**Kick-off: portable CNC plasma cutting gantry**

A tool rental firm wants a plasma cutter that it can send to steel fabricators and repair yards with no room for a cutting table. It stands over plate that lies on the customer's own loose supports. Hirers change weekly, few read instructions, and the machine comes back dirty.

We plan 200 a year. Works cost should stay under €3,500, without torch and plasma source.

Needs:
- Cutting window at least 2.4 m across by 3.4 m along, in one set-up.
- Plate top 350 to 420 mm above the floor, often bowed. The machine must find the plate and hold its height by itself.
- Cutting and travel at 6 m/min. Parts true to 1 mm over 2 m.
- Torch: 35 mm barrel, 100 A. Torch and carried lead weigh 3 kg; the lead is 15 mm thick. The plasma source gives arc-OK and a divided arc voltage, and takes a start contact.
- Supply: single-phase 230 V, 350 W for the machine itself.
- Mass at most 165 kg. A crew of four unloads it by hand from a trailer with a 5 m bed and sets it up with hand tools.
- Concrete floors, never quite level. One M10 anchor per foot is acceptable.
- Unheated halls, 0 to 40 °C, with sparks, slag and iron dust.
- One stop button must kill motion and torch. The hirer must then be able to push the torch clear by hand.
- Fingers must be kept out of moving gear near the torch.

We have sawing, milling, turning, sheet metal, welding, printing and coating in house or nearby, and regular suppliers for castings, mouldings, forgings, extrusions, gears, circuit boards and catalogue parts.

---

The window sets the scale. For 2.4 m of torch travel, plus the carriage's own width and room for feet and stops, the beam has to reach about 3 m. The 5 m trailer bed caps the other direction. A 4.5 m rail leaves some 3.8 m of travel after the length of the carriage and the buffers, and still fits the bed.

**Spanning the plate**

The cheapest layout is one rail with a cantilevered beam. I size it with a plain 60 × 90 × 3.5 mm aluminium box, I = 1.12 × 10⁶ mm⁴, and a 12 kg torch carriage. At 2.7 m from the rail the tip drops 120 × 2700³ / (3 × 70,000 × 1.12 × 10⁶) = 10 mm. The same box held at both ends over 3,140 mm sags 120 × 3140³ / (48 × 70,000 × 1.12 × 10⁶) = 1.0 mm at the middle. A cantilever would need ten times the stiffness, so there are two rails.

They need not be equal. The main rail is a ladder, 240 mm over its guide rods, and holds the beam square. The outboard rail is a single extrusion, 80 mm over its rods, and only carries and pushes. The main rail stands on three pairs of legs 1,732.5 mm apart. Counting only the lower 46 × 40 box of each member, 40 kg at mid-span bends it about 2.4 mm. Without the middle pair that becomes eight times as much. The height control follows what remains.

For guides I weigh ground profile rail against round rods. Profile rail wants a machined seat along 4.5 m, and the cost aim has no room for that. I put hardened 10 mm rods into grooves of the extrusions and run sealed, grooved track rollers on them. Each groove mouth is 9.5 mm wide, so a rod slides in from the end and cannot fall out; adhesive wicks in along the lips. Each carriage has four rollers, two of them on axles with 1 mm of eccentricity that take up the play. The rollers do not give, so the gauge of the ladder must be constant. Both ends of each rung are milled in one set-up to 142 ± 0.03 mm.

**Keeping the two sides square**

One Y motor would do for force. But 0.1 mm of play over the main carriage's 475 mm roller spacing becomes 0.1 × 3140 / 475 = 0.7 mm at the far end, most of the accuracy allowance. So each rail has its own drive, and each has a home sensor, so that homing squares the beam.

A toothed belt would lie open to sparks, and a 4 m screw would whip and could not be pushed by hand. I choose module 1 racks in C45 with a 24-tooth pinion. A 1.2 N m stepper drives it through a 5:1 planetary reducer: 24π / 5 = 15.1 mm a motor turn, so a full step is 0.075 mm. Without the reducer a step would be 0.38 mm. At 100 mm/s the motor turns 400 rpm and still gives about 0.7 N m. With 85% efficiency that is 0.7 × 5 × 0.85 / 0.012 = 250 N at the rack. Moving some 65 kg up to 6 m/min in 0.1 s takes 65 N. I allow as much again for rollers, felts and trailing leads, against 500 N from two drives. The X drive is the same unit, with 12 kg to move. Open-loop steppers instead of servos also serve the cost aim.

Motor and reducer sit on a slide, and two springs of 74 N hold the pinion in the rack without backlash. At the 400 N peak the teeth push apart with 400 × tan 20° = 146 N against 148 N. That is no margin: beyond it the pinion starts to climb out of the rack instead of breaking something, and loses its place. Stiffer springs must go in before release.

If one side stalls, the other tries to turn the beam. The main rollers then see 400 × 3140 / 475 = 2,640 N. On a 7 mm lever, the 8 mm roller seat reaches 2,640 × 7 / 50.3 = 370 MPa. Free-cutting steel yields at about that stress, so the axles are turned from 42CrMo4. At the plate the lever is 28 mm: whether the nut's preload holds the 17 mm hexagon flat against 74 N m is still to be worked out.

The beam is bolted and dowelled to a welded steel bracket on the main carriage. At the outboard end a bearing on a pin runs in a slot, and the beam lies on two PTFE pads. This end may float 3 mm each way. A 20 K change moves 3,140 mm of aluminium by 1.4 mm, which leaves 1.6 mm for rails that are not parallel. The feet have slots for 4 mm each way and slide up and down in the legs' T-slots for uneven floors.

**Finding and following the plate**

The lifter has a 3 mm lead trapezoidal screw. A ball screw would run faster but would need a brake; this one holds the torch with the power off. A 24 V gearmotor at 500 rpm gives 25 mm/s, and its 120 N compares with about 50 N for the torch and its blocks. The torch block hangs under the nut block on shoulder screws and can float up 5 mm. When the tip touches the plate, a switch trips halfway through that float. After piercing, the arc voltage steers the height. In a crash along the beam the clamp arm should slip round its tube; that is to be tested.

**Making 200 a year**

The side members alone come to 200 × 2 × 4.5 m = 1.8 km a year, enough for dies of our own. Rails, beam, legs and cable duct are therefore 6063 extrusions with thick pads where threads go. Rails and beam are too long for the anodising bath and stay in mill finish. Carriage plates are laser-cut 6061, drilled in jigs; blocks with bores or pockets are milled. Housing and covers are bent and welded steel sheet, powder coated, since moulds this large would not pay back at 200 a year. Rollers, motors, reducers, bearings, chain, controller and height controller are bought.

Leads to the torch carriage run through a lidded duct behind the beam and then a drag chain. The lid comes off, so a torch lead is laid in with both its ends on. Three plugs on top of the torch carriage let its cover lift off without wires. The outboard motor's cable runs inside the beam. Mains, plasma, torch and earth leads trail on the floor; a second chain along the rail would be one more long thing to break.

The legs, members and rungs go together first, then rods and racks. The gantry is built on the bench, pushed on from one end, and the rail ends are closed. Drives, lifter, covers, chain and torch follow. For transport the gantry leaves the same way, after eight M5 screws: two end plates and one rail stop.

**Check against the brief**

- Window: met, 2,661 × 3,806 mm between the points where the sensors meet their dogs.
- Plate height: met, the tip reaches 342 to 442 mm above the floor between the lifter's switches. Finding the plate and holding the height: to be tested.
- Speed: met by calculation, 100 mm/s or 6 m/min.
- 1 mm over 2 m: to be tested. There are no encoders, so lost steps show only at the next homing.
- Torch: 35 mm clamp, met; 3 kg, met by the lifter's force. The 15 mm lead fits the chain's 25 mm opening; its maker has yet to confirm the 75 mm bend. Start contact, arc-OK and arc voltage share one seven-pin plug, met.
- Supply: met by calculation, 11 A × 24 V = 264 W, or some 310 W from the mains at 85% efficiency.
- Mass: a tally of the pieces comes to 147 kg, under 165 kg, but without the lead trough and its ramp; to be weighed with them.
- Trailer: met, the longest piece is 4,522 mm over its screw heads. Between four, the gantry's 65 kg is 16 kg each and the rails' 82 kg at most 21 kg: met, with keys, spanners and a drill for the anchors.
- Floor: one M10 anchor each, met. The feet slide, but a leg raised over 350 − 342 − 2.5 = 5.5 mm puts the lowest plate out of the touch switch's reach. How uneven the floors are must be asked; beyond that the lifter needs a longer stroke. The rails must be set parallel within the 1.6 mm left over.
- Temperature: the float covers a change of 20 K after set-up. The full 40 K takes 2.9 of its 3 mm and leaves 0.1 mm for the rails, so the pivot's slot must be made longer; the electronics at 40 °C are to be tested.
- Dust: sealed rollers, twelve felts on the rods and filters in the housing; to be tested, with sparks and slag. The racks have no wipers and need brushing between hires.
- Stop: met in the circuit, one contact drops the drivers' relay, the other the torch and lifter. Pushing by hand: possible, since rack and reducer run backwards; the effort is to be tested. Upward the torch gives only its 5 mm of float, as the screw locks. A bowed plate that rises further would stop the push, so two hand levers hold the clamp cap instead of screws. Slackened, they let the torch be lifted right out and into a holder on the carriage's end, its tip 661 mm above the floor. The clamp stays, 99 mm higher than the tip was, or 66 mm where a lever is left hanging down. The levers' grip and the reach of the torch lead are to be tested.
- Fingers: met. At the carriage's ends shields follow the beam at 4.5 mm or less. From below, the two lower rollers would lie open and fingers could reach the lifter's moving blocks past its bottom plate, so a sheet floor closes both places. It passes 3 mm over the outboard plate and leaves a finger 25 mm over the clamp arm at its highest. Four screws hold it, and it comes off downward after the clamp arm.
- Cost: not costed; a priced parts list has to be held against the €3,500 before release. Rods in extruded grooves, steppers and sheet covers serve it.

The leads on the floor remain a trip hazard, and the one-piece 4.5 m rail is awkward in narrow yards. Whether it can be carried in there is a question for the rental firm; if not, the rail needs a joint. The leads must run in an open trough along the main rail's outer legs. How they fold in it over 3.8 m of travel has to be tried out first, since that sets its width and height. The model that follows still lacks this trough, and can't be released until it is in. From its end the leads go under a bought cable ramp that comes with the machine. The mass of trough and ramp comes out of the 18 kg still free.

design.py (build123d, millimetres) builds the pieces and their assembly, and ends with product, the parts list, where each made piece names the folder of its shop programs. Part 1 of 5:

FILE: design.py
"""Portable CNC plasma cutting gantry. X runs along the beam, Y along the rails, Z up."""

import math
from collections import namedtuple
from functools import cache

from build123d import *


UP, DOWN, RIGHT, LEFT, BACK, FRONT = (0, 0, 1), (0, 0, -1), (1, 0, 0), (-1, 0, 0), (0, 1, 0), (0, -1, 0)
SIDES = (-1, 1)
STANDING = (Align.CENTER, Align.CENTER, Align.MIN)

# ---- Metric fasteners
PITCH = {2: 0.4, 3: 0.5, 4: 0.7, 5: 0.8, 6: 1, 8: 1.25, 10: 1.5}
CLEARANCE = {3: 3.4, 4: 4.5, 5: 5.5, 6: 6.6, 8: 9, 10: 11}  # ISO 273, medium
COUNTERBORE = {3: (6.5, 3.5), 5: (9.5, 5.5), 6: (11, 6.5)}
CAP_HEAD = {2: (3.8, 1.5), 3: (5.5, 2.5), 4: (7, 3), 5: (8.5, 4), 6: (10, 5), 8: (13, 6)}  # ISO 4762: across, key
BUTTON_HEAD = {3: (5.7, 1.65, 2), 4: (7.6, 2.2, 2.5), 5: (9.5, 2.75, 3), 6: (10.5, 3.3, 4)}  # ISO 7380: across, high, key
WASHER_T = 1.6  # ISO 7089, M6 and M8
SINK_RATIO = 2.24  # ISO 10642 head
PRESS = 0.02  # how far a seat is reamed or bored under the pin or ring that is pressed into it
POINT = 0.3  # length of a drill's point, in diameters
EDGE_BREAK = 0.3  # on the cut edges that a hand meets, of pieces too large for the tumbler

# ---- Guides: SG25 track rollers on 10 h6 rods
ROD_D, ROD_SUNK, ROD_LEAD_IN, GROOVE_PLAY = 10, 2, 0.4, 0.24
ROLLER_D, ROLLER_W, ROLLER_BORE, ROLLER_HUB, ROLLER_TO_ROD = 30, 14, 8, 14, 18
PLATE_TO_ROD = 28
AXLE_HEX, AXLE_COLLAR, AXLE_SHOULDER_D, ECCENTRIC = 17, 20, 11.5, 1
AXLE_HOLE, AXLE_JOURNAL_D, AXLE_JOURNAL, AXLE_SEAT_D, AXLE_TOP, AXLE_TIP = 10, 9.97, 7, 8, 23, 46
AXLE_KEY, AXLE_KEY_DEPTH = 4, 4  # a hexagon key sets the eccentric while its nut is tightened
RELIEF_W = 2.5
RELIEF_D = {6: 4.6, 8: 6.2, 10: 7.8}
WIPER_L, WIPER_T, WIPER_FOOT, WIPER_DROP, WIPER_TO_ROLLER = 24, 1.5, 20, 35, 30
WIPER_SCREW_X, WIPER_SCREW_Y = 13.5, 6
FELT_T, FELT_W, FELT_H, FELT_SQUEEZE, WIPER_TO_ROD = 10, 15, 8, 0.5, 10.5  # a felt wraps 120 degrees of its rod, a roller 106
BUFFER_D, BUFFER_H, BUFFER_STUD = 15, 15, 6
STOP_L, STOP_W, STOP_H, STOP_SCREWS = 40, 20, 16, (-1, 13)  # the block that holds a buffer end-on to its carriage
DOG_L, DOG_W, DOG_H, DOG_SCREW, DOG_LEAD = 90, 12, 3, 20, 25  # a sensor meets its dog's flat this far before the buffer
SENSOR_L, SENSOR_GAP = 45, 1  # IEC 60947-5-2 assures 1.6 on a target of 8 x 8

# ---- Racks and pinions: module 1, 20 degrees
MODULE, PRESSURE_ANGLE, BACKLASH = 1, 20, 0.02
TOOTH_PITCH = math.pi * MODULE
RACK_W, RACK_TEETH, RACK_END_GAP = 15, 466, 0.4
RACK_STEP = RACK_TEETH * TOOTH_PITCH
RACK_L = RACK_STEP - RACK_END_GAP
RACK_BACK = RACK_W - MODULE  # from the pitch line
RACK_SCREWS, RACK_SCREW_PITCH, RACK_SCREW_IN = 12, 122, 7.6
PINION_TEETH, PINION_W, PINION_HUB_D, PINION_L, PINION_BORE = 24, 15, 21, 25, 12
PINION_R = PINION_TEETH * MODULE / 2
PINION_DROP = 25  # under the drive's seat
KEY_W, KEYWAY_TO = 4, 7.8  # DIN 6885

# ---- Rails and legs. Rails and beam are longer than the anodising bath and stay in mill finish
RAIL_L, RAIL_MID, RAIL_Z, RAIL_H = 4500, 10, 520, 55
WALL, PAD_W, PAD_T = 3.5, 12, 9  # extrusion wall, and the pads in it that are tapped
LEDGE_H, ROD_H = RAIL_H - RACK_W, 32
RUNG_L, RUNGS, RUNG_PITCH = 142, 10, 495
RUNG_TOLERANCE = 0.03  # each way: the rungs' milled ends set the gauge that the rollers run on
MEMBER_W, MEMBER_LEDGE = 46, 22
MAIN_HALF = RUNG_L / 2 + MEMBER_W
MAIN_ROD_X = MAIN_HALF - ROD_SUNK
MAIN_RACK_X = RUNG_L / 2 + MEMBER_LEDGE - RACK_BACK
SPAN, OUTER_HALF, OUTER_LEDGE = 3140, 37, 17
OUTER_ACCESS = 15  # over each leg's screw
OUTER_ROD_X = OUTER_HALF - ROD_SUNK
OUTER_RACK_X = OUTER_LEDGE + RACK_BACK
RAIL_RACKS = (-RACK_STEP, 0, RACK_STEP)
RAIL_DOG_X = 15
PROFILE, PROFILE_WALL, PROFILE_CORE, PROFILE_BOSS, PROFILE_WEB, PROFILE_PAD = 40, 2.5, 6.8, 13, 3, 8
SLOT_W, SLOT_LIP, SLOT_ROOM, SLOT_DEPTH = 8.2, 3, 16, 9  # 8 mm T-slot
MAIN_LEG_X = MAIN_HALF - PROFILE / 2
MAIN_LEGS = [k * 3.5 * RUNG_PITCH for k in (-1, 0, 1)]
OUTER_LEGS = [k * 1085 for k in range(-2, 3)]
TIE_L, TIE_Z = 2 * MAIN_LEG_X - PROFILE, 125
CORNER, CORNER_W, CORNER_T, CORNER_WEB, CORNER_HOLE = 42, 36, 6, 3, 26
FOOT_L, FOOT_H, FOOT_T, FOOT_BEND, FOOT_SCREW_Z, FOOT_ANCHOR = 55, 60, 6, 10, 36, 38
FOOT_SLOT = 8  # the span is set in the anchors' slots, the height by sliding the feet in the legs' T-slots
END_T, MAIN_END_H = 6, 57
END_BUFFER_X, END_BUFFER_H, END_SPACER = 84, 48.5, 20  # the spacer keeps a finger's 25 between main carriage and end plate

# ---- Beam, duct and chain
BEAM_X0, BEAM_L, BEAM_W, BEAM_H, BEAM_Z = -150, 3400, 60, 90, 627
BEAM_X1, BEAM_TOP = BEAM_X0 + BEAM_L, BEAM_Z + BEAM_H
BEAM_ROD_Y, BEAM_LAND, BEAM_BOLT_Y, BEAM_FLOOR = 18, 3, 42, 12
BEAM_RACK_Y, BEAM_MID = BEAM_W - RACK_BACK, 1645
BEAM_RACKS = [BEAM_MID + s * RACK_STEP / 2 for s in SIDES]
BEAM_STOPS, BEAM_STOP_H = (182, 3119), 67
SENSOR_Z = BEAM_TOP - WALL
BEAM_CABLE_X, BEAM_CABLE_Z, HOME_CABLE_X, HOME_CABLE_Z = 130, 678, 30, 660  # the outboard motor's and sensor's cables run in the beam
DUCT_X0, DUCT_X1, DUCT_W, DUCT_H, DUCT_T, DUCT_Z = -257, 1650, 80, 40, 2, 697
DUCT_SCREW_Z, DUCT_LEADS, DUCT_LEAD_Z = 705, (55, 85, 115), 727.5
DUCT_SCREWS = [BEAM_MID - k * RACK_SCREW_PITCH for k in (1, 5, 9, 13)]
LID_X1, LID_HOLE, LID_CORNER, LID_FLANGE_W, LID_FLANGE_T = 1570, 5, 0.5, 10, 6  # the lid comes off, so that the torch lead is laid in with both its ends on
LID_SCREWS = [(DUCT_X0 + LID_X1) / 2 + k * 440 for k in range(-2, 3)]
GRIP_W, GRIP_H, GRIP_T, GRIP_SCREW = 58, 17, 15, 23  # the clamp in the duct's open end
GRIP_Y, GRIP_Z = (DUCT_W - LID_FLANGE_W) / 2, DUCT_Z + DUCT_T + GRIP_H
GRIP_LEADS = ((0, 14), (14, 3.5))  # place and bore for the 15 mm torch lead and the 4 mm earth lead
TRAY_X0, TRAY_X1, TRAY_W, TRAY_H, TRAY_T, TRAY_TOP = 1651, 3245, 80, 25, 3, 714
TRAY_SCREWS = [BEAM_MID + k * RACK_SCREW_PITCH for k in (1, 5, 9, 13)]
LINK, CHAIN_H, CHAIN_W, CHAIN_SIDE, CHAIN_BAR, CHAIN_Y, CHAIN_X = 43, 35, 64, 7, 5, 106, 1712
CHAIN_SAG = 0.25  # the links stop when straight, so that the upper run carries itself; it bends back only by this play at each stop
CHAIN_HEADINGS = [0] * 7 + [5, 24, 56, 90, 124, 156, 175, 180] + [184] * 8 + [184 - k * CHAIN_SAG for k in range(1, 16)] + [180] * 4
LINKS = [f"link {k + 1}" for k in range(len(CHAIN_HEADINGS))]
CHAIN_PIN, CHAIN_PIN_SEAT, CHAIN_PLAY, CHAIN_BEND, CHAIN_DOG_D, CHAIN_DOG_R = 12, 11.94, 0.2, (-CHAIN_SAG, 35), 5, 11.5
CHAIN_END, CHAIN_END_T, CHAIN_SCREW_X, CHAIN_SCREW_Y = 58, 3, 42, 16
COMB_L, COMB_H, COMB_PITCH, COMB_SLOT = 10, 8.5, 10, 4
GROMMET_HOLE = 11

# ---- Main carriage
PLATE_Z = RAIL_Z + ROD_H + PLATE_TO_ROD
BASE_T, PLATE_BACK = 10, 135
BASE_TOP = PLATE_Z + BASE_T
HOUSING_HALF, HOUSING_FRONT, HOUSING_BACK, HOUSING_T = 160, -440, -3, 1.5
HOUSING_Z, HOUSING_MID_Z, HOUSING_SLOPE = 542, 760, 11.5
NOTCH_HALF, NOTCH_Z, NOTCH_CORNER = 123, 578, 5
SHELL_PLAY = 0.3  # a side, between a welded cover and the plate that it slips over
BASE_HALF, BASE_FRONT = HOUSING_HALF - HOUSING_T - SHELL_PLAY, HOUSING_FRONT + HOUSING_T
HOUSING_SCREW_X, HOUSING_SCREW_YS = 92, (-330, -60)
MAIN_ROLLERS, MAIN_DRIVE = (-385, 90), (MAIN_RACK_X - PINION_R, -110)
STRIKER_L, STRIKER_W, STRIKER_SCREW = 40, 15, 12  # the stop blocks run over the left member's unbroken ledge, and pass no rung
STRIKER_YS = (BASE_FRONT + STRIKER_L / 2, PLATE_BACK - STRIKER_L / 2)
Y_RANGE = [RAIL_MID + s * (RAIL_L / 2 - END_SPACER - BUFFER_H) - edge for s, edge in zip(SIDES, (BASE_FRONT, PLATE_BACK))]
BRACKET_L, BRACKET_T, BRACKET_LEG_W, BRACKET_LEG_X = 310, 12, 20, 140
BRACKET_LEG_H = BEAM_Z - BRACKET_T - BASE_TOP
BRACKET_BOLTS, BRACKET_DOWEL_X, BRACKET_SCREW_Y = (-90, -30, 30, 90), 115, 19
ROD_RELIEF_W, ROD_RELIEF_H = 12, 4
PANEL_W, PANEL_L, PANEL_T, PANEL_OPENING = 318, 430, 2, (286, 410)
PANEL_Y = (HOUSING_FRONT + HOUSING_BACK) / 2
PANEL_SCREWS = [(s * 151, PANEL_Y + k * 190) for s in SIDES for k in (-1, 0, 1)]
PANEL_EARTH = (80, -355)
BEZEL_H, DEVICE_HOLE = 9, 22.5  # IEC 60947-5-1 devices, 22 mm
CNC_AT, CNC_BEZEL, CNC_BODY = (-38, -276), (202, 298), (172, 268, 50)
CNC_SCREWS = [(a * 94, b * 110) for a in SIDES for b in SIDES]
SCREEN, SCREEN_AT = (86, 154), (38, 48)  # 7 inch
THC_AT, THC_BEZEL, THC_BODY = (-4, -68), (80, 96), (52, 80, 45)
THC_SCREWS = [(s * 33, 0) for s in SIDES]
DEVICE_X, STOP_BUTTON_Y, START_Y, RELEASE_Y, SWITCH_Y = 112, -170, -250, -320, -390
VENTS, VENT_HOLE, VENT_FRAME, VENT_FRAME_T, VENT_DEPTH = ((-305, 650), (-180, 665)), 92, 110, 5, 14  # y, z of the air filters in the outer wall
VENT_WALL, VENT_PLAY, VENT_BARB, VENT_SLOT, VENT_PITCH, VENT_SLOTS, VENT_MAT_T = 1.5, 0.2, 0.5, 6, 10, 8, 10
MAINS_GLAND, PLASMA_GLAND, HOUSING_EARTH = (-421, 705), (-100, 640), (-385, 660)  # y, z in the outer wall
SUPPLY_AT, SUPPLY = (-82, -252), (115, 215, 30)
SUPPLY_SCREWS = [(a * 25, b * 75) for a in SIDES for b in SIDES]
SUPPLY_THREAD, CRADLE_T, CRADLE_X, CRADLE_L = 4, 5, (-35, 72), 170  # the supply lifts out on its plate
CRADLE_SCREWS = [(65, s * 75) for s in SIDES]
DRIVER_XS, DRIVER_Y, DRIVER, DRIVER_SCREW = (20, 62, 104), -280, (34, 100, 75), 56
TERMINAL_AT, FILTER_AT, RELAY_AT, BRAKE_AT, EAR_SCREW, EAR_T = (-88, -420), (-45, -388), (60, -405), (60, -364), 26, 2
BASE_EARTH, HOME_AT = (-105, -388), (-RUNG_L / 2 - RAIL_DOG_X, -125)
RAIL_DOGS = [end + HOME_AT[1] - RAIL_MID + s * (DOG_L / 2 - DOG_LEAD) for s, end in zip(SIDES, Y_RANGE)]
BOARD_T, STANDOFF_H, STANDOFF_STUD, BOARD_HOLE = 1.6, 8, 6, 3.2
PIN_PITCH = {"PH": 2, "EH": 2.5, "XH": 2.5, "VH": 3.96}  # JST series; on each board, plugs with unlike pins differ in series or pin count
INTERFACE_AT, INTERFACE = (-62, -65), (110, 76)
INTERFACE_SCREWS = [(a * 50, b * 33) for a in SIDES for b in SIDES]
INTERFACE_PLUGS = {"supply": (-38, -28), "home": (-24, -28), "relay": (-8, -28), "controller": (22, -28), "plasma": (-34, 28),
                   "height": (-6, 28), "outboard home": (18, 28), "limits": (34, 28), "stop": (43, 8), "panel": (43, -8)}

# ---- Outboard carriage, about the middle of its rail
OUTER_T, OUTER_IN, OUTER_TAIL = 10, -70, 75
OUTER_TOP = PLATE_Z + OUTER_T
COVER_T = 1.2
HOOD_X0, HOOD_X1, HOOD_Z, HOOD_TOP = 3, 150, 578, 742
HOOD_BACK, HOOD_BROW, HOOD_FRONT, HOOD_KNEE = -3, -130, -303, 612
HOOD_SCREW_XS, HOOD_SCREW_YS, HOOD_TOP_SCREWS, HOOD_SLOT = (85, 130), (-240, -60), (-105, -30), 20
CHEEK_T, CHEEK_SCREWS = 8, (-270, -160, -25)
CHEEK_X = HOOD_X0 + CHEEK_T / 2
OUTER_ROLLERS, OUTER_DRIVE = (-250, 90), (OUTER_RACK_X + PINION_R, -80)
RAIL_STOP_X, RAIL_STOP_NOTCH = -20, 28  # both carriages meet their buffers together
RAIL_STOP_YS = [end + edge - RAIL_MID + s * (BUFFER_H + STOP_L / 2) for s, end, edge in zip(SIDES, Y_RANGE, (HOOD_FRONT + COVER_T, PLATE_BACK - STOP_L))]
OUTER_HOME_AT = (RAIL_STOP_X, 80)
OUTER_DOG_Y = RAIL_DOGS[0] + OUTER_HOME_AT[1] - HOME_AT[1]  # both sides are at home together when the beam is square
SLIDE_PAD_W, SLIDE_PAD_T, SLIDE_PAD_YS, SLIDE_PAD_SCREW, SLIDE_PAD_SUNK = 12, 5, (6, 57), 23, 0.8
PIVOT_X, PIVOT_W, PIVOT_L, PIVOT_H = 20, 60, 66, BEAM_Z - SLIDE_PAD_T - OUTER_TOP
PIVOT_SCREWS = [(s * 22, y) for s in SIDES for y in (8, 58)]
PIVOT_FLOAT = 3  # each way along the beam, for its growth and for rails that are not quite parallel
BEARING_BORE, BEARING_D, BEARING_W, PIVOT_SLOT = 10, 26, 8, 26.05  # 6000
PIVOT_SLOT_H, PIVOT_WEB, PIVOT_ROOM_D, THRUST_T, DISCS_BORE, DISCS_D, DISCS_H = 10, 5, 28, 1.5, 10.2, 20, 1.5
PIN_HEX, PIN_COLLAR, PIN_STUD, PIN_D, PIN_L = 13, 6, 12, 10.01, 36
PIN_SEAT = SLIDE_PAD_T + PIVOT_SLOT_H + PIVOT_WEB + THRUST_T + DISCS_H  # the nut's washer stops on its end, with 240 N in the springs

# ---- Drive, the same on both rails and on the beam; its rack lies toward +X
NEMA, NEMA_HOLES, NEMA_PILOT = 57, 47.14, 38.1  # NEMA 23
NEMA_SCREWS = [(a * NEMA_HOLES / 2, b * NEMA_HOLES / 2) for a in SIDES for b in SIDES]
REDUCER_L, REDUCER_SHAFT, MOTOR_L, MOTOR_FLANGE, MOTOR_LEAD_H = 53, 40, 56, 5, 20
REDUCTION, INPUT_HUB_D, INPUT_SCREW_Z, MOTOR_SHAFT_D, FLAT_DEPTH = 5, 18, 45, 8, 0.5
FRAME_T, FRAME_BACK, FRAME_FRONT, FRAME_HALF, FRAME_BAR, FRAME_MOUTH = 15, -43, 28, 64, 10, 34
FRAME_SCREWS = [(x, s * y) for x, y in ((FRAME_BACK + FRAME_BAR / 2, 14), (10, FRAME_HALF - FRAME_BAR / 2)) for s in SIDES]
SLIDE_W, SLIDE_T, SLIDE_LIFT, SLIDE_HALF, SLIDE_TRAVEL = 60, 14, 1, 50, 3
EAR_L, EAR_GAP = 20, 1  # the ears stand off the frame, so that the springs seat the pinion in its rack
EAR_FRONT = FRAME_FRONT - FRAME_BAR - EAR_GAP
SHAFT_Y, SHAFT_Z, SHAFT_HOLE, SHAFT_D, SHAFT_HEX, SHAFT_HEAD = 42, 8, 8, 7.96, 10, 2.5
SHAFT_HEAD_GAP = 0.5  # a guide shaft seats with its shoulder on the frame's back bar, and its head stands clear of the front lug
SHAFT_L = FRAME_FRONT + SHAFT_HEAD_GAP - FRAME_BACK
SHAFT_PLAIN = SHAFT_L - FRAME_BAR
SLIDE_BUSH = (8, 10, 8)
SPRING_D, SPRING_WIRE, SPRING_COILS, SPRING_FREE = 12, 1.6, 8, 40
SPRING_L = EAR_FRONT - EAR_L - FRAME_BACK - FRAME_BAR
PINION_WINDOW = 36
GUARD_BACK, GUARD_FRONT, GUARD_HALF, GUARD_H, GUARD_FLOOR = -22, 9, 31, 17.5, 1.5
GUARD_SCREWS = [(-8, s * 24) for s in SIDES]

# ---- Torch carriage, about the torch's X
TORCH_X, TORCH_Y, TORCH_TIP, TORCH_D = 780, -145, 420, 35
TORCH_NOZZLE, TORCH_CAP, TORCH_NECK, TORCH_L, TORCH_BOOT = 16, 44, 100, 323, 368  # heights over the tip
COVER_HALF, COVER_FRONT, COVER_BACK, COVER_Z, COVER_STEP, COVER_TOP = 77, -106, 68.5, 597, 752, 902
COVER_IN = COVER_HALF - COVER_T
CARRIAGE_HALF = COVER_IN - SHELL_PLAY
COVER_SCREW_ZS = (768, 836)
SHIELD_T, SHIELD_GAP, SHIELD_TOE, SHIELD_SCREW_ZS = 2.5, 4.5, 40, (640, 740)  # end shields keep fingers from rollers and pinion
FLOOR_Z, FLOOR_FRONT, FLOOR_LIP, FLOOR_SCREW_YS, FLOOR_SCREW_Z = 593, -104, 12, (0, 30), 606  # passes 3 over the outboard plate
FLOOR_EAR_H, FLOOR_EAR_BACK, FLOOR_EAR_W = 21, 37, 45
HOLDER_T, HOLDER_Z, HOLDER_TOP, HOLDER_TIP, HOLDER_BACK, HOLDER_W = 2, 757, 847, 126, -5, 72  # for the torch when it is lifted out; higher than the outboard cover
HOLDER_AT, HOLDER_SEAT, HOLDER_FORK = (103, -50), 32, 37
X_RANGE = [x - s * (STOP_L / 2 + BUFFER_H + SHIELD_T + CARRIAGE_HALF) - TORCH_X for s, x in zip(SIDES, BEAM_STOPS)]
CARRIAGE_T, CARRIAGE_TOP, CARRIAGE_ROLLER, SENSOR_X = 8, 848, 50, 67
BEAM_DOGS = [TORCH_X + end + s * (SENSOR_X + DOG_L / 2 - DOG_LEAD) for s, end in zip(SIDES, X_RANGE)]
CARRIAGE_BACK = BEAM_ROD_Y - PLATE_TO_ROD
CARRIAGE_FRONT = CARRIAGE_BACK - CARRIAGE_T
SHELF_Z, SHELF_T, SHELF_BACK, SHELF_HALF, SHELF_NECK, SHELF_WING, SHELF_SCREW = 740, 10, 66, 68, 32, 37, 25
CROSS_DRIVE_Y = BEAM_RACK_Y - PINION_R
HANGER_T, HANGER_TOP, HANGER_BACK, HANGER_HALF, HANGER_SCREWS = 2.5, 823, 140, 75, (-40, 40)
SOCKETS = {"Lifter": (60, -76), "X motor": (-56, -40), "Limits": (60, -40)}  # GX16, on a bracket: unplugged, the cover lifts off over them
SOCKET_HOLE, SOCKET_WINDOW, MOTOR_WINDOW = 16.4, 22, 41
PERCH_T, PERCH_HALF, PERCH_Z, PERCH_FRONT, PERCH_TOP = 1.5, 73, 830, -92, COVER_TOP - COVER_T - 1  # the sockets' bracket
PERCH_SCREW, PERCH_NOTCH, PERCH_LEAD_Z = (46, 838), (36, 875), 862

# ---- Lifter, about its screw
LIFTER_Z, LIFTER_L, LIFTER_W, LIFTER_T, LIFTER_SCREW_X, LIFTER_SCREW_IN = 597, 250, 80, 8, 30, 7
LIFTER_REACH, DECK_L, DECK_T, DECK_IN, DECK_SCREW = 34, 64, 10, 14, 16
LIFTER_Y = CARRIAGE_FRONT - LIFTER_T - LIFTER_REACH
LOWER_DECK_Z, UPPER_DECK_Z = LIFTER_Z + DECK_IN, LIFTER_Z + LIFTER_L - DECK_IN - DECK_T
LIFTER_ROD_X, LIFTER_ROD_L = 28, LIFTER_L - 2 * DECK_IN
Z_STROKE, Z_OVERRUN = (-78, 22), 5  # between the limit switches, and on to each stop; the screw coasts 2 at most
Z_RANGE = [end + s * Z_OVERRUN for s, end in zip(SIDES, Z_STROKE)]  # at the top a finger still has 25 between clamp arm and floor
# The torch block runs on ball bushings and hangs under its carrier, the nut block; touching the work lifts it by up to FLOAT
BLOCK_L, BLOCK_H, BLOCK_Z, BLOCK_BORE_H, BLOCK_SCREWS, FLOAT = 44, 55, 706, 49, (12, 34), 5
BALL_BUSH_D, BALL_BUSH_SEAT, BALL_BUSH_PLAY = 19, 19.03, 0.01  # LM10LUU, as long as the block
CARRIER_L, CARRIER_T, CARRIER_Z, CARRIER_BUSH = 45, 15, BLOCK_Z + BLOCK_H + FLOAT, (10, 12, 15)
SHOULDER_D, SHOULDER_L, SHOULDER_HEAD_D, SHOULDER_HEAD_H, SHOULDER_THREAD = 6, CARRIER_T + FLOAT, 10, 4.5, 9.5  # ISO 7379
SHOULDER_SCREWS, DECK_BUFFERS = [(s * 22, s * 16) for s in SIDES], [(s * 24, -s * 14) for s in SIDES]
NUT_D, NUT_L, NUT_FLANGE_D, NUT_FLANGE_T, NUT_SCREW = 20, 14, 38, 4, 10.5
Z_BEARING_BORE, Z_BEARING_RING, Z_BEARING_D, Z_BEARING_W, Z_BEARING_SUNK, Z_BEARING_RELIEF = 8, 12.5, 22, 7, 5, 19  # 608
SCREW_Z = UPPER_DECK_Z + DECK_T - Z_BEARING_SUNK  # the screw's shoulder, under the inner ring
SCREW_D, SCREW_LEAD, SCREW_L, SCREW_STEP_D, SCREW_STEP, SCREW_JOURNAL, SCREW_END_D, SCREW_END = 14, 3, 145, 10.5, 2, 18, 6, 10  # Tr14x3
COUPLING_D, COUPLING_L, COUPLING_SCREW_IN = 18, 25, 4
STOOL_W, STOOL_L, STOOL_H, STOOL_SCREW, STOOL_ROOF, STOOL_ROOM, STOOL_PILOT = 40, 60, 44, 24, 6, 39, 22.05  # the gearmotor's stool also holds the bearing down
GEARMOTOR_D, GEARMOTOR_L, GEARMOTOR_PILOT, GEARMOTOR_SCREW, GEARMOTOR_SHAFT, GEARBOX_L = 38, 86, 14, 11, 20, 16
TUBE_D, TUBE_WALL, TUBE_Z, TUBE_SEAT = 30, 4, 521, 30.05
TUBE_L = BLOCK_Z + BLOCK_BORE_H - TUBE_Z
TUBE_BUSH_BORE, TUBE_BUSH_SEAT, TUBE_BUSH_D, TUBE_BUSH_RIM, TUBE_BUSH_RIM_T = 30.6, 34, 34.08, 38, 2  # keeps sparks out, and backs the tube in a crash
TUBE_BUSH_L, TUBE_BUSH_NOSE, TUBE_BUSH_BARB, TUBE_BUSH_RAMP, TUBE_BUSH_NECK = 20, 33.8, 34.8, 4, DECK_T + 0.1
MICRO_L, MICRO_H, MICRO_T, MICRO_HOLE_X, MICRO_HOLE_H, LEVER_X, LEVER_H, LEVER_R = 20, 10.2, 6.4, 4.75, 2.9, 9, 15.4, 2.4
CAM_W, CAM_T, CAM_FLAT, CAM_RAMP, CAM_RISE, CAM_SCREW = 20, 10, 20, 10, 6, 5  # the cams pass beside the switches
LEVER_PRESSED, CAM_TRIP = MICRO_HOLE_H + 9.7, 2.3  # an SS-5GL13 switches at 10.7 +/- 0.8 over its holes, CAM_TRIP before it is on the flat
ARM_T, ARM_W, CLAMP_W, CLAMP_BACK, CLAMP_GAP, CLAMP_SCREW, CAP_WALL = 20, 42, 60, 24, 1, 24, 5.5
ARM_REACH = LIFTER_Y - TORCH_Y
CLAMP_STUD, CLAMP_HUB_D, CLAMP_HUB_H, CLAMP_HANDLE = 35, 13, 24, 45
JUNCTION_AT, JUNCTION = (58, 797), (30, 100)
JUNCTION_SCREWS = [(0, s * 45) for s in SIDES]
JUNCTION_SERIES = {"limits": "PH", "plug": "XH", "motor": "VH", "upper": "EH", "contact": "PH", "lower": "XH", "left": "XH", "right": "XH"}
JUNCTION_PLUGS = {name: (-2, 35 - 10 * k) for k, name in enumerate(JUNCTION_SERIES)}


# ======== Holes: each list serves the piece, its drill jig and its screws
Drilling = namedtuple("Drilling", "at along d depth tap pitch thread ream counterbore sink", defaults=(0, 0, 0, False, None, 0))


def clear(m, at, along, depth):
    return Drilling(at, along, CLEARANCE[m], depth + 1)


def counterbored(m, at, along, depth):
    return Drilling(at, along, CLEARANCE[m], depth + 1, counterbore=COUNTERBORE[m])


def countersunk(m, at, along, depth, sunk=0):
    return Drilling(at, along, CLEARANCE[m], depth + 1, sink=SINK_RATIO * m + 2 * sunk)


def tapped(m, at, along, thread, pitch=None):
    pitch = pitch or PITCH[m]
    return Drilling(at, along, round(m - pitch + 0.01, 1), thread + 2 * pitch, m, pitch, thread)


def tapped_through(m, at, along, wall, pitch=None):
    return tapped(m, at, along, wall + 2 * PITCH[m], pitch)


def reamed(d, at, along, depth):
    return Drilling(at, along, d, depth + 1, ream=True)


def deburred(hole):
    """A hole whose mouth may lie open to the hand."""
    return hole._replace(sink=(hole.tap or hole.d) + 2 * EDGE_BREAK)


def corner_hole(side, z):
    """For a corner bracket's screw, in a plain face of the 40 mm profile."""
    return tapped_through(6, (0, side * PROFILE / 2, z), (0, -side, 0), PROFILE_PAD)._replace(depth=11.5)


def roller_places(rod, stations):
    return [(s * (rod + ROLLER_TO_ROD), y) for s in SIDES for y in stations]


def wiper_places(rod, stations):
    return [(s, s * (rod + WIPER_TO_ROD), y + end * WIPER_TO_ROLLER) for s in SIDES for end, y in zip(SIDES, stations)]


def running_gear_holes(rod, stations, t):
    return ([reamed(AXLE_HOLE, (x, y, t), DOWN, t) for x, y in roller_places(rod, stations)]
            + [tapped_through(4, (x + s * WIPER_SCREW_X, y + k * WIPER_SCREW_Y, t), DOWN, t) for s, x, y in wiper_places(rod, stations) for k in SIDES])


def drive_holes(at, turn, t, screws):
    spots = [Vector(x, y).rotate(Axis.Z, turn) + Vector(*at) for x, y in screws]
    return [tapped_through(5, (p.X, p.Y, t), DOWN, t) for p in spots]


def switch_holes(plane):
    return [tapped(2, tuple(plane.from_local_coords((s * MICRO_HOLE_X, MICRO_HOLE_H, 0))), BACK, 4.4) for s in SIDES]


RACK_STATIONS = [(k - (RACK_SCREWS - 1) / 2) * RACK_SCREW_PITCH for k in range(RACK_SCREWS)]
RUNG_YS = [(k - (RUNGS - 1) / 2) * RUNG_PITCH for k in range(RUNGS)]
CORNER_REACH = PROFILE / 2 + CORNER_HOLE
MEMBER_LEG_X = MEMBER_W - PROFILE / 2
MEMBER_RACK_SCREW = MEMBER_LEDGE - RACK_BACK + RACK_SCREW_IN
OUTER_RACK_SCREW = OUTER_RACK_X - RACK_SCREW_IN
MEMBER_END_SCREWS = [(MEMBER_LEG_X, PAD_T / 2), (PAD_T / 2, PROFILE / 2)]
OUTER_END_SCREWS = [(s * (OUTER_HALF - 7), 7) for s in SIDES]
BEAM_END_SCREWS = [(BEAM_BOLT_Y, 7), (BEAM_W - 7, BEAM_H - 8)]
BEAM_ROLLER_HALF = BEAM_H / 2 - ROD_SUNK
BEAM_AXIS_Z = BEAM_Z + BEAM_H / 2
CAM_Z, SWITCH_X = CARRIER_Z + CARRIER_T / 2, CAM_W / 2 + LEVER_PRESSED
LIMIT_SEATS = [Plane((SWITCH_X, 0, CAM_Z + end + s * (CAM_FLAT / 2 + CAM_TRIP) - LEVER_X - LIFTER_Z), UP, FRONT) for s, end in zip(SIDES, Z_STROKE)]
CONTACT_SEAT = Plane((SWITCH_X, -BLOCK_L / 2, CAM_Z - FLOAT / 2 - CAM_FLAT / 2 - CAM_TRIP - LEVER_X - BLOCK_Z), UP, FRONT)  # trips halfway through the float

RACK_HOLES = [counterbored(5, (x, -RACK_SCREW_IN, RACK_W), DOWN, RACK_W) for x in RACK_STATIONS]
MEMBER_HOLES = (
    [deburred(tapped_through(5, (MEMBER_RACK_SCREW, mid + y, LEDGE_H), DOWN, PAD_T)) for mid in RAIL_RACKS for y in RACK_STATIONS]
    + [tapped_through(6, (0, y - math.copysign(CORNER_REACH, y), PROFILE / 2), RIGHT, PAD_T) for y in RUNG_YS]
    + [tapped_through(6, (MEMBER_LEG_X, y + s * CORNER_REACH, 0), UP, PAD_T) for y in MAIN_LEGS for s in SIDES]
    + [deburred(tapped_through(3, (RAIL_DOG_X, s * DOG_SCREW - y, LEDGE_H), DOWN, PAD_T)) for y in RAIL_DOGS for s in SIDES]
    + [tapped(5, (x, s * RAIL_L / 2, z), (0, -s, 0), 12) for s in SIDES for x, z in MEMBER_END_SCREWS])
OUTER_LEG_SCREW_HOLES = [clear(8, (0, y, PAD_T), DOWN, PAD_T) for y in OUTER_LEGS]
OUTER_RAIL_HOLES = (
    [deburred(Drilling((0, y, RAIL_H), DOWN, OUTER_ACCESS, WALL + 1)) for y in OUTER_LEGS]
    + [clear(8, (0, y, 0), UP, PAD_T) for y in OUTER_LEGS]
    + [tapped_through(5, (OUTER_RACK_SCREW, mid + y, LEDGE_H), DOWN, 16) for mid in RAIL_RACKS for y in RACK_STATIONS]
    + [tapped_through(6, (0, y - CORNER_REACH, 0), UP, PAD_T) for y in OUTER_LEGS]
    + [tapped_through(5, (RAIL_STOP_X, y + s * k, RAIL_H), DOWN, PAD_T) for s, y in zip(SIDES, RAIL_STOP_YS) for k in STOP_SCREWS]
    + [tapped_through(3, (RAIL_STOP_X, OUTER_DOG_Y + s * DOG_SCREW, RAIL_H), DOWN, PAD_T) for s in SIDES]
    + [tapped(5, (x, s * RAIL_L / 2, z), (0, -s, 0), 12) for s in SIDES for x, z in OUTER_END_SCREWS])
RUNG_HOLES = [corner_hole(1, s * (RUNG_L / 2 - CORNER_HOLE)) for s in SIDES]
TIE_HOLES = [corner_hole(1, s * (TIE_L / 2 - CORNER_HOLE)) for s in SIDES]
MAIN_LEG_HOLES = [corner_hole(s, RAIL_Z - CORNER_HOLE) for s in SIDES]
OUTER_LEG_HOLES = [MAIN_LEG_HOLES[0], tapped(8, (0, 0, RAIL_Z), DOWN, 19)]
CORNER_HOLES = [clear(6, (CORNER_HOLE, 0, CORNER_T), DOWN, CORNER_T), clear(6, (CORNER_T, 0, CORNER_HOLE), LEFT, CORNER_T)]
FOOT_HOLE = clear(8, (FOOT_T, 0, FOOT_SCREW_Z), LEFT, FOOT_T)
MAIN_END_HOLES = [clear(5, (s * (RUNG_L / 2 + x), z, END_T), DOWN, END_T) for s in SIDES for x, z in MEMBER_END_SCREWS]
MAIN_END_BUFFERS = {s: tapped_through(4, (s * END_BUFFER_X, END_BUFFER_H, 0), UP, END_T) for s in SIDES}  # one for each end of the rail
STRIKER_HOLES = [counterbored(5, (0, s * STRIKER_SCREW, 0), UP, STRIKER_W) for s in SIDES]
OUTER_END_HOLES = [clear(5, (x, z, END_T), DOWN, END_T) for x, z in OUTER_END_SCREWS]
BEAM_END_HOLES = [clear(5, (y, z, END_T), DOWN, END_T) for y, z in BEAM_END_SCREWS]
DOG_HOLES = [countersunk(3, (s * DOG_SCREW, 0, DOG_H), DOWN, DOG_H) for s in SIDES]
SLIDE_PAD_HOLES = [countersunk(3, (s * SLIDE_PAD_SCREW, 0, SLIDE_PAD_T), DOWN, SLIDE_PAD_T, SLIDE_PAD_SUNK) for s in SIDES]
RAIL_STOP_HOLES = [counterbored(5, (x, 0, STOP_H), DOWN, STOP_H) for x in STOP_SCREWS]
RAIL_STOP_BUFFER = tapped(4, (-STOP_L / 2, 0, STOP_H / 2), RIGHT, 8)
BEAM_CABLE_HOLES = (
    [Drilling((x, 0, z - BEAM_Z), BACK, GROMMET_HOLE, WALL + 1) for x, z in ((BEAM_CABLE_X, BEAM_CABLE_Z), (SPAN + OUTER_DRIVE[0], BEAM_CABLE_Z), (HOME_CABLE_X, HOME_CABLE_Z))]
    + [Drilling((SPAN + OUTER_HOME_AT[0], BEAM_W, HOME_CABLE_Z - BEAM_Z), FRONT, GROMMET_HOLE, WALL + 1)])
BEAM_HOLES = (
    BEAM_CABLE_HOLES
    + [tapped_through(5, (x + s * k, 0, BEAM_STOP_H), BACK, 2 * WALL) for s, x in zip(SIDES, BEAM_STOPS) for k in STOP_SCREWS]
    + [tapped(5, (mid + x, BEAM_RACK_Y + RACK_SCREW_IN, BEAM_H + BEAM_LAND), DOWN, 12) for mid in BEAM_RACKS for x in RACK_STATIONS]
    + [tapped(3, (x + s * DOG_SCREW, 0, SENSOR_Z - BEAM_Z), BACK, 10) for x in BEAM_DOGS for s in SIDES]
    + [reamed(6, (s * BRACKET_DOWEL_X, BEAM_BOLT_Y, 0), UP, BEAM_FLOOR) for s in SIDES]
    + [tapped_through(8, (x, BEAM_BOLT_Y, 0), UP, BEAM_FLOOR) for x in BRACKET_BOLTS]
    + [tapped_through(10, (SPAN + PIVOT_X, BEAM_BOLT_Y, 0), UP, BEAM_FLOOR)]
    + [tapped_through(5, (x, BEAM_W, DUCT_SCREW_Z - BEAM_Z), FRONT, PAD_W) for x in DUCT_SCREWS + TRAY_SCREWS]
    + [tapped(5, (x, y, z), way, 12) for x, way in ((BEAM_X0, RIGHT), (BEAM_X1, LEFT)) for y, z in BEAM_END_SCREWS])
DUCT_SCREW_HOLES = [clear(5, (x, DUCT_T, DUCT_SCREW_Z - DUCT_Z), FRONT, DUCT_T) for x in DUCT_SCREWS]
DUCT_GRIP_HOLES = [clear(4, (DUCT_X0 + GRIP_T / 2, GRIP_Y + s * GRIP_SCREW, 0), UP, DUCT_T) for s in SIDES]
GRIP_BOTTOM_HOLES = [clear(4, (s * GRIP_SCREW, 0, GRIP_T / 2), BACK, GRIP_H) for s in SIDES]
GRIP_TOP_HOLES = [tapped(4, h.at, BACK, 12.5) for h in GRIP_BOTTOM_HOLES]
LID_HOLES = [Drilling((x, DUCT_W - (DUCT_T + LID_FLANGE_W) / 2, DUCT_T), DOWN, LID_HOLE, DUCT_T + 1) for x in LID_SCREWS]
DUCT_HOLES = (
    [clear(5, (x, 0, DUCT_SCREW_Z - DUCT_Z), BACK, DUCT_T) for x in DUCT_SCREWS]
    + [deburred(Drilling((x, DUCT_W, DUCT_SCREW_Z - DUCT_Z), FRONT, 10.5, DUCT_T + 1)) for x in DUCT_SCREWS]
    + [tapped_through(4, (*h.at[:2], DUCT_H - DUCT_T), DOWN, LID_FLANGE_T) for h in LID_HOLES]
    + DUCT_GRIP_HOLES + [Drilling((x, 0, DUCT_LEAD_Z - DUCT_Z), BACK, GROMMET_HOLE, DUCT_T + 1) for x in DUCT_LEADS])
TRAY_SCREW_HOLES = [clear(5, (x, TRAY_T, DUCT_SCREW_Z - TRAY_TOP), FRONT, TRAY_T) for x in TRAY_SCREWS]
TRAY_HOLES = ([clear(5, (x, 0, DUCT_SCREW_Z - TRAY_TOP), BACK, TRAY_T) for x in TRAY_SCREWS]
              + [clear(5, (CHAIN_X - CHAIN_SCREW_X, CHAIN_Y - BEAM_W + s * CHAIN_SCREW_Y, 0), DOWN, TRAY_T) for s in SIDES])
BRACKET_TOP_HOLES = [clear(8, (x, BEAM_BOLT_Y, 0), UP, BRACKET_T) for x in BRACKET_BOLTS]
BRACKET_DOWEL_HOLES = [reamed(6 - PRESS, (s * BRACKET_DOWEL_X, BEAM_BOLT_Y, 0), UP, BRACKET_T) for s in SIDES]
BRACKET_LEG_HOLES = [tapped(8, (0, s * BRACKET_SCREW_Y, 0), UP, 18) for s in SIDES] + [reamed(6, (0, 0, 0), UP, 12)]
BASE_BRACKET_HOLES = [clear(8, (a * BRACKET_LEG_X, BEAM_W / 2 + b * BRACKET_SCREW_Y, 0), UP, BASE_T) for a in SIDES for b in SIDES]
BASE_SUPPLY_HOLES = [tapped_through(4, (SUPPLY_AT[0] + x, SUPPLY_AT[1] + y, BASE_T), DOWN, BASE_T) for x, y in CRADLE_SCREWS]
CRADLE_SUPPLY_HOLES = [countersunk(4, (x, y, 0), UP, CRADLE_T) for x, y in SUPPLY_SCREWS]
CRADLE_HOLES = CRADLE_SUPPLY_HOLES + [clear(4, (x, y, 0), UP, CRADLE_T) for x, y in CRADLE_SCREWS]
EAR_SPOTS = ([(x, DRIVER_Y + s * DRIVER_SCREW) for x in DRIVER_XS for s in SIDES]
             + [(x + s * EAR_SCREW, y) for x, y in (TERMINAL_AT, FILTER_AT, RELAY_AT, BRAKE_AT) for s in SIDES])
BASE_EDGE_HOLES = ([tapped(4, (s * HOUSING_SCREW_X, BASE_FRONT, BASE_T / 2), BACK, 10) for s in SIDES]
                   + [tapped(4, (s * BASE_HALF, y, BASE_T / 2), (-s, 0, 0), 10) for s in SIDES for y in HOUSING_SCREW_YS])
BASE_HOLES = (
    running_gear_holes(MAIN_ROD_X, MAIN_ROLLERS, BASE_T) + drive_holes(MAIN_DRIVE, 0, BASE_T, FRAME_SCREWS + GUARD_SCREWS)
    + BASE_BRACKET_HOLES + BASE_SUPPLY_HOLES + BASE_EDGE_HOLES
    + [reamed(6 - PRESS, (s * BRACKET_LEG_X, BEAM_W / 2, BASE_T), DOWN, BASE_T) for s in SIDES]
    + [tapped_through(5, (-END_BUFFER_X, y + s * STRIKER_SCREW, BASE_T), DOWN, BASE_T) for s in SIDES for y in STRIKER_YS]
    + [tapped_through(4, (x, y, BASE_T), DOWN, BASE_T) for x, y in EAR_SPOTS + [BASE_EARTH]]
    + [tapped_through(3, (INTERFACE_AT[0] + x, INTERFACE_AT[1] + y, BASE_T), DOWN, BASE_T) for x, y in INTERFACE_SCREWS]
    + [tapped_through(8, (*HOME_AT, BASE_T), DOWN, BASE_T, pitch=1)])
OUTER_PIVOT_HOLES = [clear(6, (PIVOT_X + x, y, 0), UP, OUTER_T) for x, y in PIVOT_SCREWS]
OUTER_CHEEK_HOLES = [clear(4, (CHEEK_X, y, 0), UP, OUTER_T) for y in CHEEK_SCREWS]
OUTER_EDGE_HOLES = ([tapped(4, (x, HOOD_FRONT + COVER_T, OUTER_T / 2), BACK, 10) for x in HOOD_SCREW_XS]
                    + [tapped(4, (HOOD_X1 - COVER_T, y, OUTER_T / 2), LEFT, 10) for y in HOOD_SCREW_YS])
OUTER_PLATE_HOLES = (running_gear_holes(OUTER_ROD_X, OUTER_ROLLERS, OUTER_T) + drive_holes(OUTER_DRIVE, 180, OUTER_T, FRAME_SCREWS + GUARD_SCREWS)
                     + OUTER_PIVOT_HOLES + OUTER_CHEEK_HOLES + OUTER_EDGE_HOLES + [tapped_through(8, (*OUTER_HOME_AT, OUTER_T), DOWN, OUTER_T, pitch=1)])
CHEEK_TOP_HOLES = [tapped(4, (CHEEK_X, y, HOOD_TOP - COVER_T), DOWN, 10) for y in HOOD_TOP_SCREWS]
CHEEK_HOLES = CHEEK_TOP_HOLES + [tapped(4, (CHEEK_X, y, OUTER_TOP), UP, 10) for y in CHEEK_SCREWS]
PIVOT_HOLES = [tapped(6, (x, y, 0), UP, 14) for x, y in PIVOT_SCREWS]
PIVOT_PAD_HOLES = [tapped(3, (s * SLIDE_PAD_SCREW, y, PIVOT_H), DOWN, 9) for s in SIDES for y in SLIDE_PAD_YS]
FRAME_SCREW_HOLES = [clear(5, (x, y, FRAME_T), DOWN, FRAME_T) for x, y in FRAME_SCREWS]
FRAME_HOLES = (FRAME_SCREW_HOLES + [reamed(SHAFT_HOLE, (FRAME_FRONT, s * SHAFT_Y, SHAFT_Z), LEFT, FRAME_BAR) for s in SIDES]
               + [tapped_through(6, (FRAME_BACK, s * SHAFT_Y, SHAFT_Z), RIGHT, FRAME_BAR) for s in SIDES])
SLIDE_SCREW_HOLES = [counterbored(5, (x, y, 0), UP, SLIDE_T) for x, y in NEMA_SCREWS]
SLIDE_BUSH_HOLES = [reamed(SLIDE_BUSH[1], (EAR_FRONT, s * SHAFT_Y, SHAFT_Z - SLIDE_LIFT), LEFT, EAR_L) for s in SIDES]
GUARD_HOLES = [counterbored(5, (x, y, 0), UP, GUARD_H) for x, y in GUARD_SCREWS]
AXLE_KEY_HOLE = Drilling((0, 0, AXLE_TOP), DOWN, AXLE_KEY + 0.1, AXLE_KEY_DEPTH + 1)
PINION_HOLES = [tapped(4, (0, PINION_HUB_D / 2, (PINION_W + PINION_L) / 2), FRONT, 7)]
INPUT_HOLE = tapped(4, (0, -INPUT_HUB_D / 2, INPUT_SCREW_Z), BACK, 6)
CARRIAGE_SHELF_HOLES = [countersunk(5, (x, CARRIAGE_FRONT, SHELF_Z + SHELF_T / 2), BACK, CARRIAGE_T) for x in (-SHELF_SCREW, 0, SHELF_SCREW)]
CARRIAGE_COVER_HOLES, CARRIAGE_SHIELD_HOLES = ([tapped(4, (s * CARRIAGE_HALF, CARRIAGE_BACK - CARRIAGE_T / 2, z), (-s, 0, 0), 10) for s in SIDES for z in zs]
                                               for zs in (COVER_SCREW_ZS, SHIELD_SCREW_ZS))
CARRIAGE_PERCH_HOLES = [tapped_through(4, (s * PERCH_SCREW[0], CARRIAGE_BACK, PERCH_SCREW[1]), FRONT, CARRIAGE_T) for s in SIDES]
LIFTER_MOUNT_HOLES = [clear(6, (s * LIFTER_SCREW_X, 0, z), BACK, LIFTER_T) for s in SIDES for z in (LIFTER_SCREW_IN, LIFTER_L - LIFTER_SCREW_IN)]
CARRIAGE_HOLES = (
    CARRIAGE_SHELF_HOLES + CARRIAGE_COVER_HOLES + CARRIAGE_SHIELD_HOLES + CARRIAGE_PERCH_HOLES
    + [reamed(AXLE_HOLE, (x, CARRIAGE_FRONT, BEAM_AXIS_Z + z), BACK, CARRIAGE_T) for z, x in roller_places(BEAM_ROLLER_HALF, (-CARRIAGE_ROLLER, CARRIAGE_ROLLER))]
    + [tapped_through(6, (h.at[0], CARRIAGE_FRONT, LIFTER_Z + h.at[2]), BACK, CARRIAGE_T) for h in LIFTER_MOUNT_HOLES]
    + [tapped_through(8, (s * SENSOR_X, CARRIAGE_FRONT, SENSOR_Z), BACK, CARRIAGE_T, pitch=1) for s in SIDES]
    + [tapped_through(3, (JUNCTION_AT[0] + x, CARRIAGE_FRONT, JUNCTION_AT[1] + z), BACK, CARRIAGE_T) for x, z in JUNCTION_SCREWS])
SHELF_BACK_HOLES = [tapped(5, (x, SHELF_BACK, SHELF_T / 2), FRONT, 11) for x in HANGER_SCREWS]
SHELF_HOLES = (drive_holes((0, CROSS_DRIVE_Y), 90, SHELF_T, FRAME_SCREWS) + SHELF_BACK_HOLES
               + [tapped(5, (h.at[0], CARRIAGE_BACK, SHELF_T / 2), BACK, 14) for h in CARRIAGE_SHELF_HOLES])
LIFTER_DECK_HOLES = [countersunk(5, (s * DECK_SCREW, LIFTER_T, z - LIFTER_Z + DECK_T / 2), FRONT, LIFTER_T) for z in (LOWER_DECK_Z, UPPER_DECK_Z) for s in SIDES]
LIFTER_HOLES = LIFTER_MOUNT_HOLES + LIFTER_DECK_HOLES + [h for seat in LIMIT_SEATS for h in switch_holes(seat)]
DECK_EDGE_HOLES = ([tapped(5, (s * DECK_SCREW, LIFTER_REACH, DECK_T / 2), FRONT, 14) for s in SIDES]
                   + [tapped(4, (s * LIFTER_W / 2, 0, DECK_T / 2), (-s, 0, 0), 9) for s in SIDES])
DECK_ROD_HOLES = [reamed(ROD_D, (s * LIFTER_ROD_X, 0, 0), UP, DECK_T) for s in SIDES]
UPPER_DECK_HOLES = DECK_ROD_HOLES + [tapped_through(4, (x, y, DECK_T), DOWN, DECK_T) for x, y in DECK_BUFFERS + [(0, s * STOOL_SCREW) for s in SIDES]]
STOOL_HOLES = [clear(4, (0, s * STOOL_SCREW, STOOL_H), DOWN, STOOL_H) for s in SIDES]

STOOL_BORE = reamed(GEARMOTOR_PILOT, (0, 0, 0), UP, STOOL_H)
GEARMOTOR_HOLES = [clear(3, (a * GEARMOTOR_SCREW, b * GEARMOTOR_SCREW, 0), UP, STOOL_H)._replace(counterbore=(COUNTERBORE[3][0], STOOL_H - STOOL_ROOF)) for a in SIDES for b in SIDES]
COUPLING_HOLES = [tapped(4, (0, -COUPLING_D / 2, z), BACK, 7.5) for z in (COUPLING_SCREW_IN, COUPLING_L - COUPLING_SCREW_IN)]
STOOL_WINDOW = clear(6, (-STOOL_W / 2, 0, SCREW_JOURNAL - Z_BEARING_SUNK + COUPLING_L - COUPLING_SCREW_IN), RIGHT, (STOOL_W - COUPLING_D) / 2)
CARRIER_HOLES = ([reamed(CARRIER_BUSH[1], (s * LIFTER_ROD_X, 0, CARRIER_T), DOWN, CARRIER_T) for s in SIDES]
                 + [tapped(3, (a * NUT_SCREW, b * NUT_SCREW, CARRIER_T), DOWN, 9) for a in SIDES for b in SIDES]
                 + [Drilling((x, y, CARRIER_T), DOWN, SHOULDER_D + 0.4, CARRIER_T + 1) for x, y in SHOULDER_SCREWS])
CARRIER_CAM_HOLES = [tapped(3, (a * CAM_SCREW, b * CARRIER_L / 2, CARRIER_T / 2), (0, -b, 0), 8) for a in SIDES for b in SIDES]
CAM_HOLES = [countersunk(3, (s * CAM_SCREW, 0, CAM_T), DOWN, CAM_T) for s in SIDES]
BLOCK_TOP_HOLES = ([reamed(BALL_BUSH_SEAT, (s * LIFTER_ROD_X, 0, BLOCK_H), DOWN, BLOCK_H) for s in SIDES]
                   + [tapped(5, (x, y, BLOCK_H), DOWN, 11) for x, y in SHOULDER_SCREWS])
BLOCK_TUBE_HOLES = [clear(5, (0, -BLOCK_L / 2, z), BACK, (BLOCK_L - TUBE_D) / 2) for z in BLOCK_SCREWS]
BLOCK_SIDE_HOLES = BLOCK_TUBE_HOLES + switch_holes(CONTACT_SEAT)
TUBE_HOLES = [tapped_through(5, (0, -TUBE_D / 2, BLOCK_Z + z - TUBE_Z), BACK, TUBE_WALL) for z in BLOCK_SCREWS]
ARM_SET_HOLES = [tapped(6, (ARM_W / 2, 0, ARM_T / 2), LEFT, 9), tapped(6, (0, ARM_W / 2, ARM_T / 2), FRONT, 9)]
ARM_HOLES = ARM_SET_HOLES + [tapped(6, (s * CLAMP_SCREW, CLAMP_GAP - ARM_REACH, ARM_T / 2), BACK, 15) for s in SIDES]
CAP_HOLES = [clear(6, (s * CLAMP_SCREW, -CLAMP_GAP, ARM_T / 2), FRONT, TORCH_D / 2 + CAP_WALL) for s in SIDES]


# ======== Features that many pieces share
def mouth(hole):
    """The plane of a hole's mouth, its Z pointing out of the work."""
    return Plane(hole.at, z_dir=-Vector(hole.along))


def drill(holes):
    """Cuts the holes into the part that is being built, like ones as one pattern."""
    patterns = {}
    for hole in holes:
        patterns.setdefault(hole._replace(at=None, along=None), []).append(mouth(hole))
    for hole, planes in patterns.items():
        with Locations(*planes):
            if hole.counterbore:
                CounterBoreHole(hole.d / 2, hole.counterbore[0] / 2, hole.counterbore[1], hole.depth)
            elif hole.sink:
                CounterSinkHole(hole.d / 2, hole.sink / 2, hole.depth, 90)
            else:
                Hole(hole.d / 2, hole.depth)
            if hole.tap:
                Hole(hole.tap / 2, hole.thread)
            with Locations((0, 0, -hole.depth - POINT * hole.d)):
                Cone(0, hole.d / 2, POINT * hole.d, align=STANDING, mode=Mode.SUBTRACT)


def outline(corners, radius=0, plane=Plane.XY):
    """A closed sketch through the corners, rounded if a radius is given."""
    with BuildSketch(plane) as sketch:
        with BuildLine():
            area = sum(a[0] * b[1] - a[1] * b[0] for a, b in zip(corners, [*corners[1:], corners[0]]))
            Polyline(*(corners if area > 0 else corners[::-1]), close=True)
        make_face()
        if radius:
            fillet(sketch.vertices(), radius)
    return sketch.sketch


def oblong(u0, u1, v0, v1, radius=0, plane=Plane.XY):
    return outline([(u0, v0), (u1, v0), (u1, v1), (u0, v1)], radius, plane)


def symmetric(half):
    """The corners of an outline from those of its right half."""
    return [*half, *[(-u, v) for u, v in reversed(half)]]


def half_section(corners):
    """The sketch that a round piece is revolved from: corners as (radius, z)."""
    return outline(corners, plane=Plane.XZ)


def hexagon(across_flats, z=0):
    with BuildSketch(Plane.XY.offset(z)) as sketch:
        RegularPolygon(across_flats / 2, 6, major_radius=False)
    return sketch.sketch


def inside_line(corners, t):
    """The inner face of a strip whose outer face runs anticlockwise through the corners."""
    ways = [(Vector(*b) - Vector(*a)).normalized() for a, b in zip(corners, corners[1:])]
    normals = [Vector(-w.Y, w.X) for w in ways]
    shifts = [(a + b) * (t / (1 + a.dot(b))) for a, b in zip([normals[0], *normals], [*normals, normals[-1]])]
    return [(u + s.X, v + s.Y) for (u, v), s in zip(corners, shifts)]


def bent_section(corners, t, plane, radius=None):
    """The section of a bent strip; its inner radius is one thickness if none is given."""
    inner, radius = inside_line(corners, t), radius or t
    with BuildSketch(plane) as sketch:
        with BuildLine():
            FilletPolyline(*corners, radius=radius + t)
            Line(corners[-1], inner[-1])
            FilletPolyline(*inner[::-1], radius=radius)
            Line(inner[0], corners[0])
        make_face()
    return sketch.sketch


def handled_edges(strip, corners, plane):
    """The cut edges of a bent cover that stay open once its walls are in: both outer rims, and both sides of each free end."""
    skin = strip.faces().filter_by(plane, reverse=True)
    tips = [skin.sort_by(lambda f: math.dist(tuple(plane.to_local_coords(f.center()))[:2], end))[0] for end in (corners[0], corners[-1])]
    walls = skin.filter_by(lambda f: f not in tips)
    rims = Wire.combine(walls.edges().filter_by(plane)).sort_by(SortBy.LENGTH)[-2:]
    return [*rims.edges(), *ShapeList(tips).edges().filter_by(plane, reverse=True)]


def end_wall(top, rest, radius, plane):
    """A wall that fills the end of a bent strip: rounded along the strip, square along its free edges."""
    with BuildSketch(plane) as sketch:
        with BuildLine():
            FilletPolyline(*top, radius=radius)
            Polyline(top[-1], *rest, top[0])
        make_face()
    return sketch.sketch


def free_edges(wall, corners, plane):
    """Both sides of the stretch of a wall's outline that is not welded."""
    middles = [((a[0] + b[0]) / 2, (a[1] + b[1]) / 2) for a, b in zip(corners, corners[1:])]
    return [e for e in wall.edges() if any(math.dist(tuple(plane.to_local_coords(e.center()))[:2], m) < 0.01 for m in middles)]


def sawn_edges(bar, axis):
    """The outer edges of both ends."""
    return [e for end in bar.faces().filter_by(axis) for e in end.outer_wire().edges()]


def guide_section(corners, pads, rods, square=()):
    """A hollow extrusion with pads for tapped holes. Its grooves wrap the guide rods, which the rollers press onto their floors."""
    grooves = [Vector(at) + Vector(outward) * GROOVE_PLAY / 2 for at, outward in rods]
    with BuildSketch() as void:
        add(outline(corners))
        offset(amount=-WALL, kind=Kind.INTERSECTION)
        for pad in pads:
            add(oblong(*pad), mode=Mode.SUBTRACT)
        with Locations(*grooves):
            Circle(ROD_D / 2 + WALL, mode=Mode.SUBTRACT)
        fillet(void.vertices(), 1)
    with BuildSketch() as section:
        add(outline(corners))
        fillet([v for v in section.vertices() if (round(v.X), round(v.Y)) not in square], 1)
        add(void.sketch, mode=Mode.SUBTRACT)
        with Locations(*grooves):
            Circle((ROD_D + GROOVE_PLAY) / 2, mode=Mode.SUBTRACT)
    return section.sketch


# ======== Rails
def member_section():
    corners = [(0, 0), (MEMBER_W, 0), (MEMBER_W, RAIL_H), (MEMBER_LEDGE, RAIL_H), (MEMBER_LEDGE, LEDGE_H), (0, LEDGE_H)]
    pads = [(MEMBER_LEG_X - PAD_W / 2, MEMBER_LEG_X + PAD_W / 2, 0, PAD_T), (0, PAD_T, (PROFILE - PAD_W) / 2, (PROFILE + PAD_W) / 2),
            (MEMBER_LEDGE - PAD_W, MEMBER_LEDGE, LEDGE_H - PAD_T, LEDGE_H)]
    return guide_section(corners, pads, [((MEMBER_W - ROD_SUNK, ROD_H), (1, 0))], square=[(MEMBER_LEDGE, LEDGE_H)])
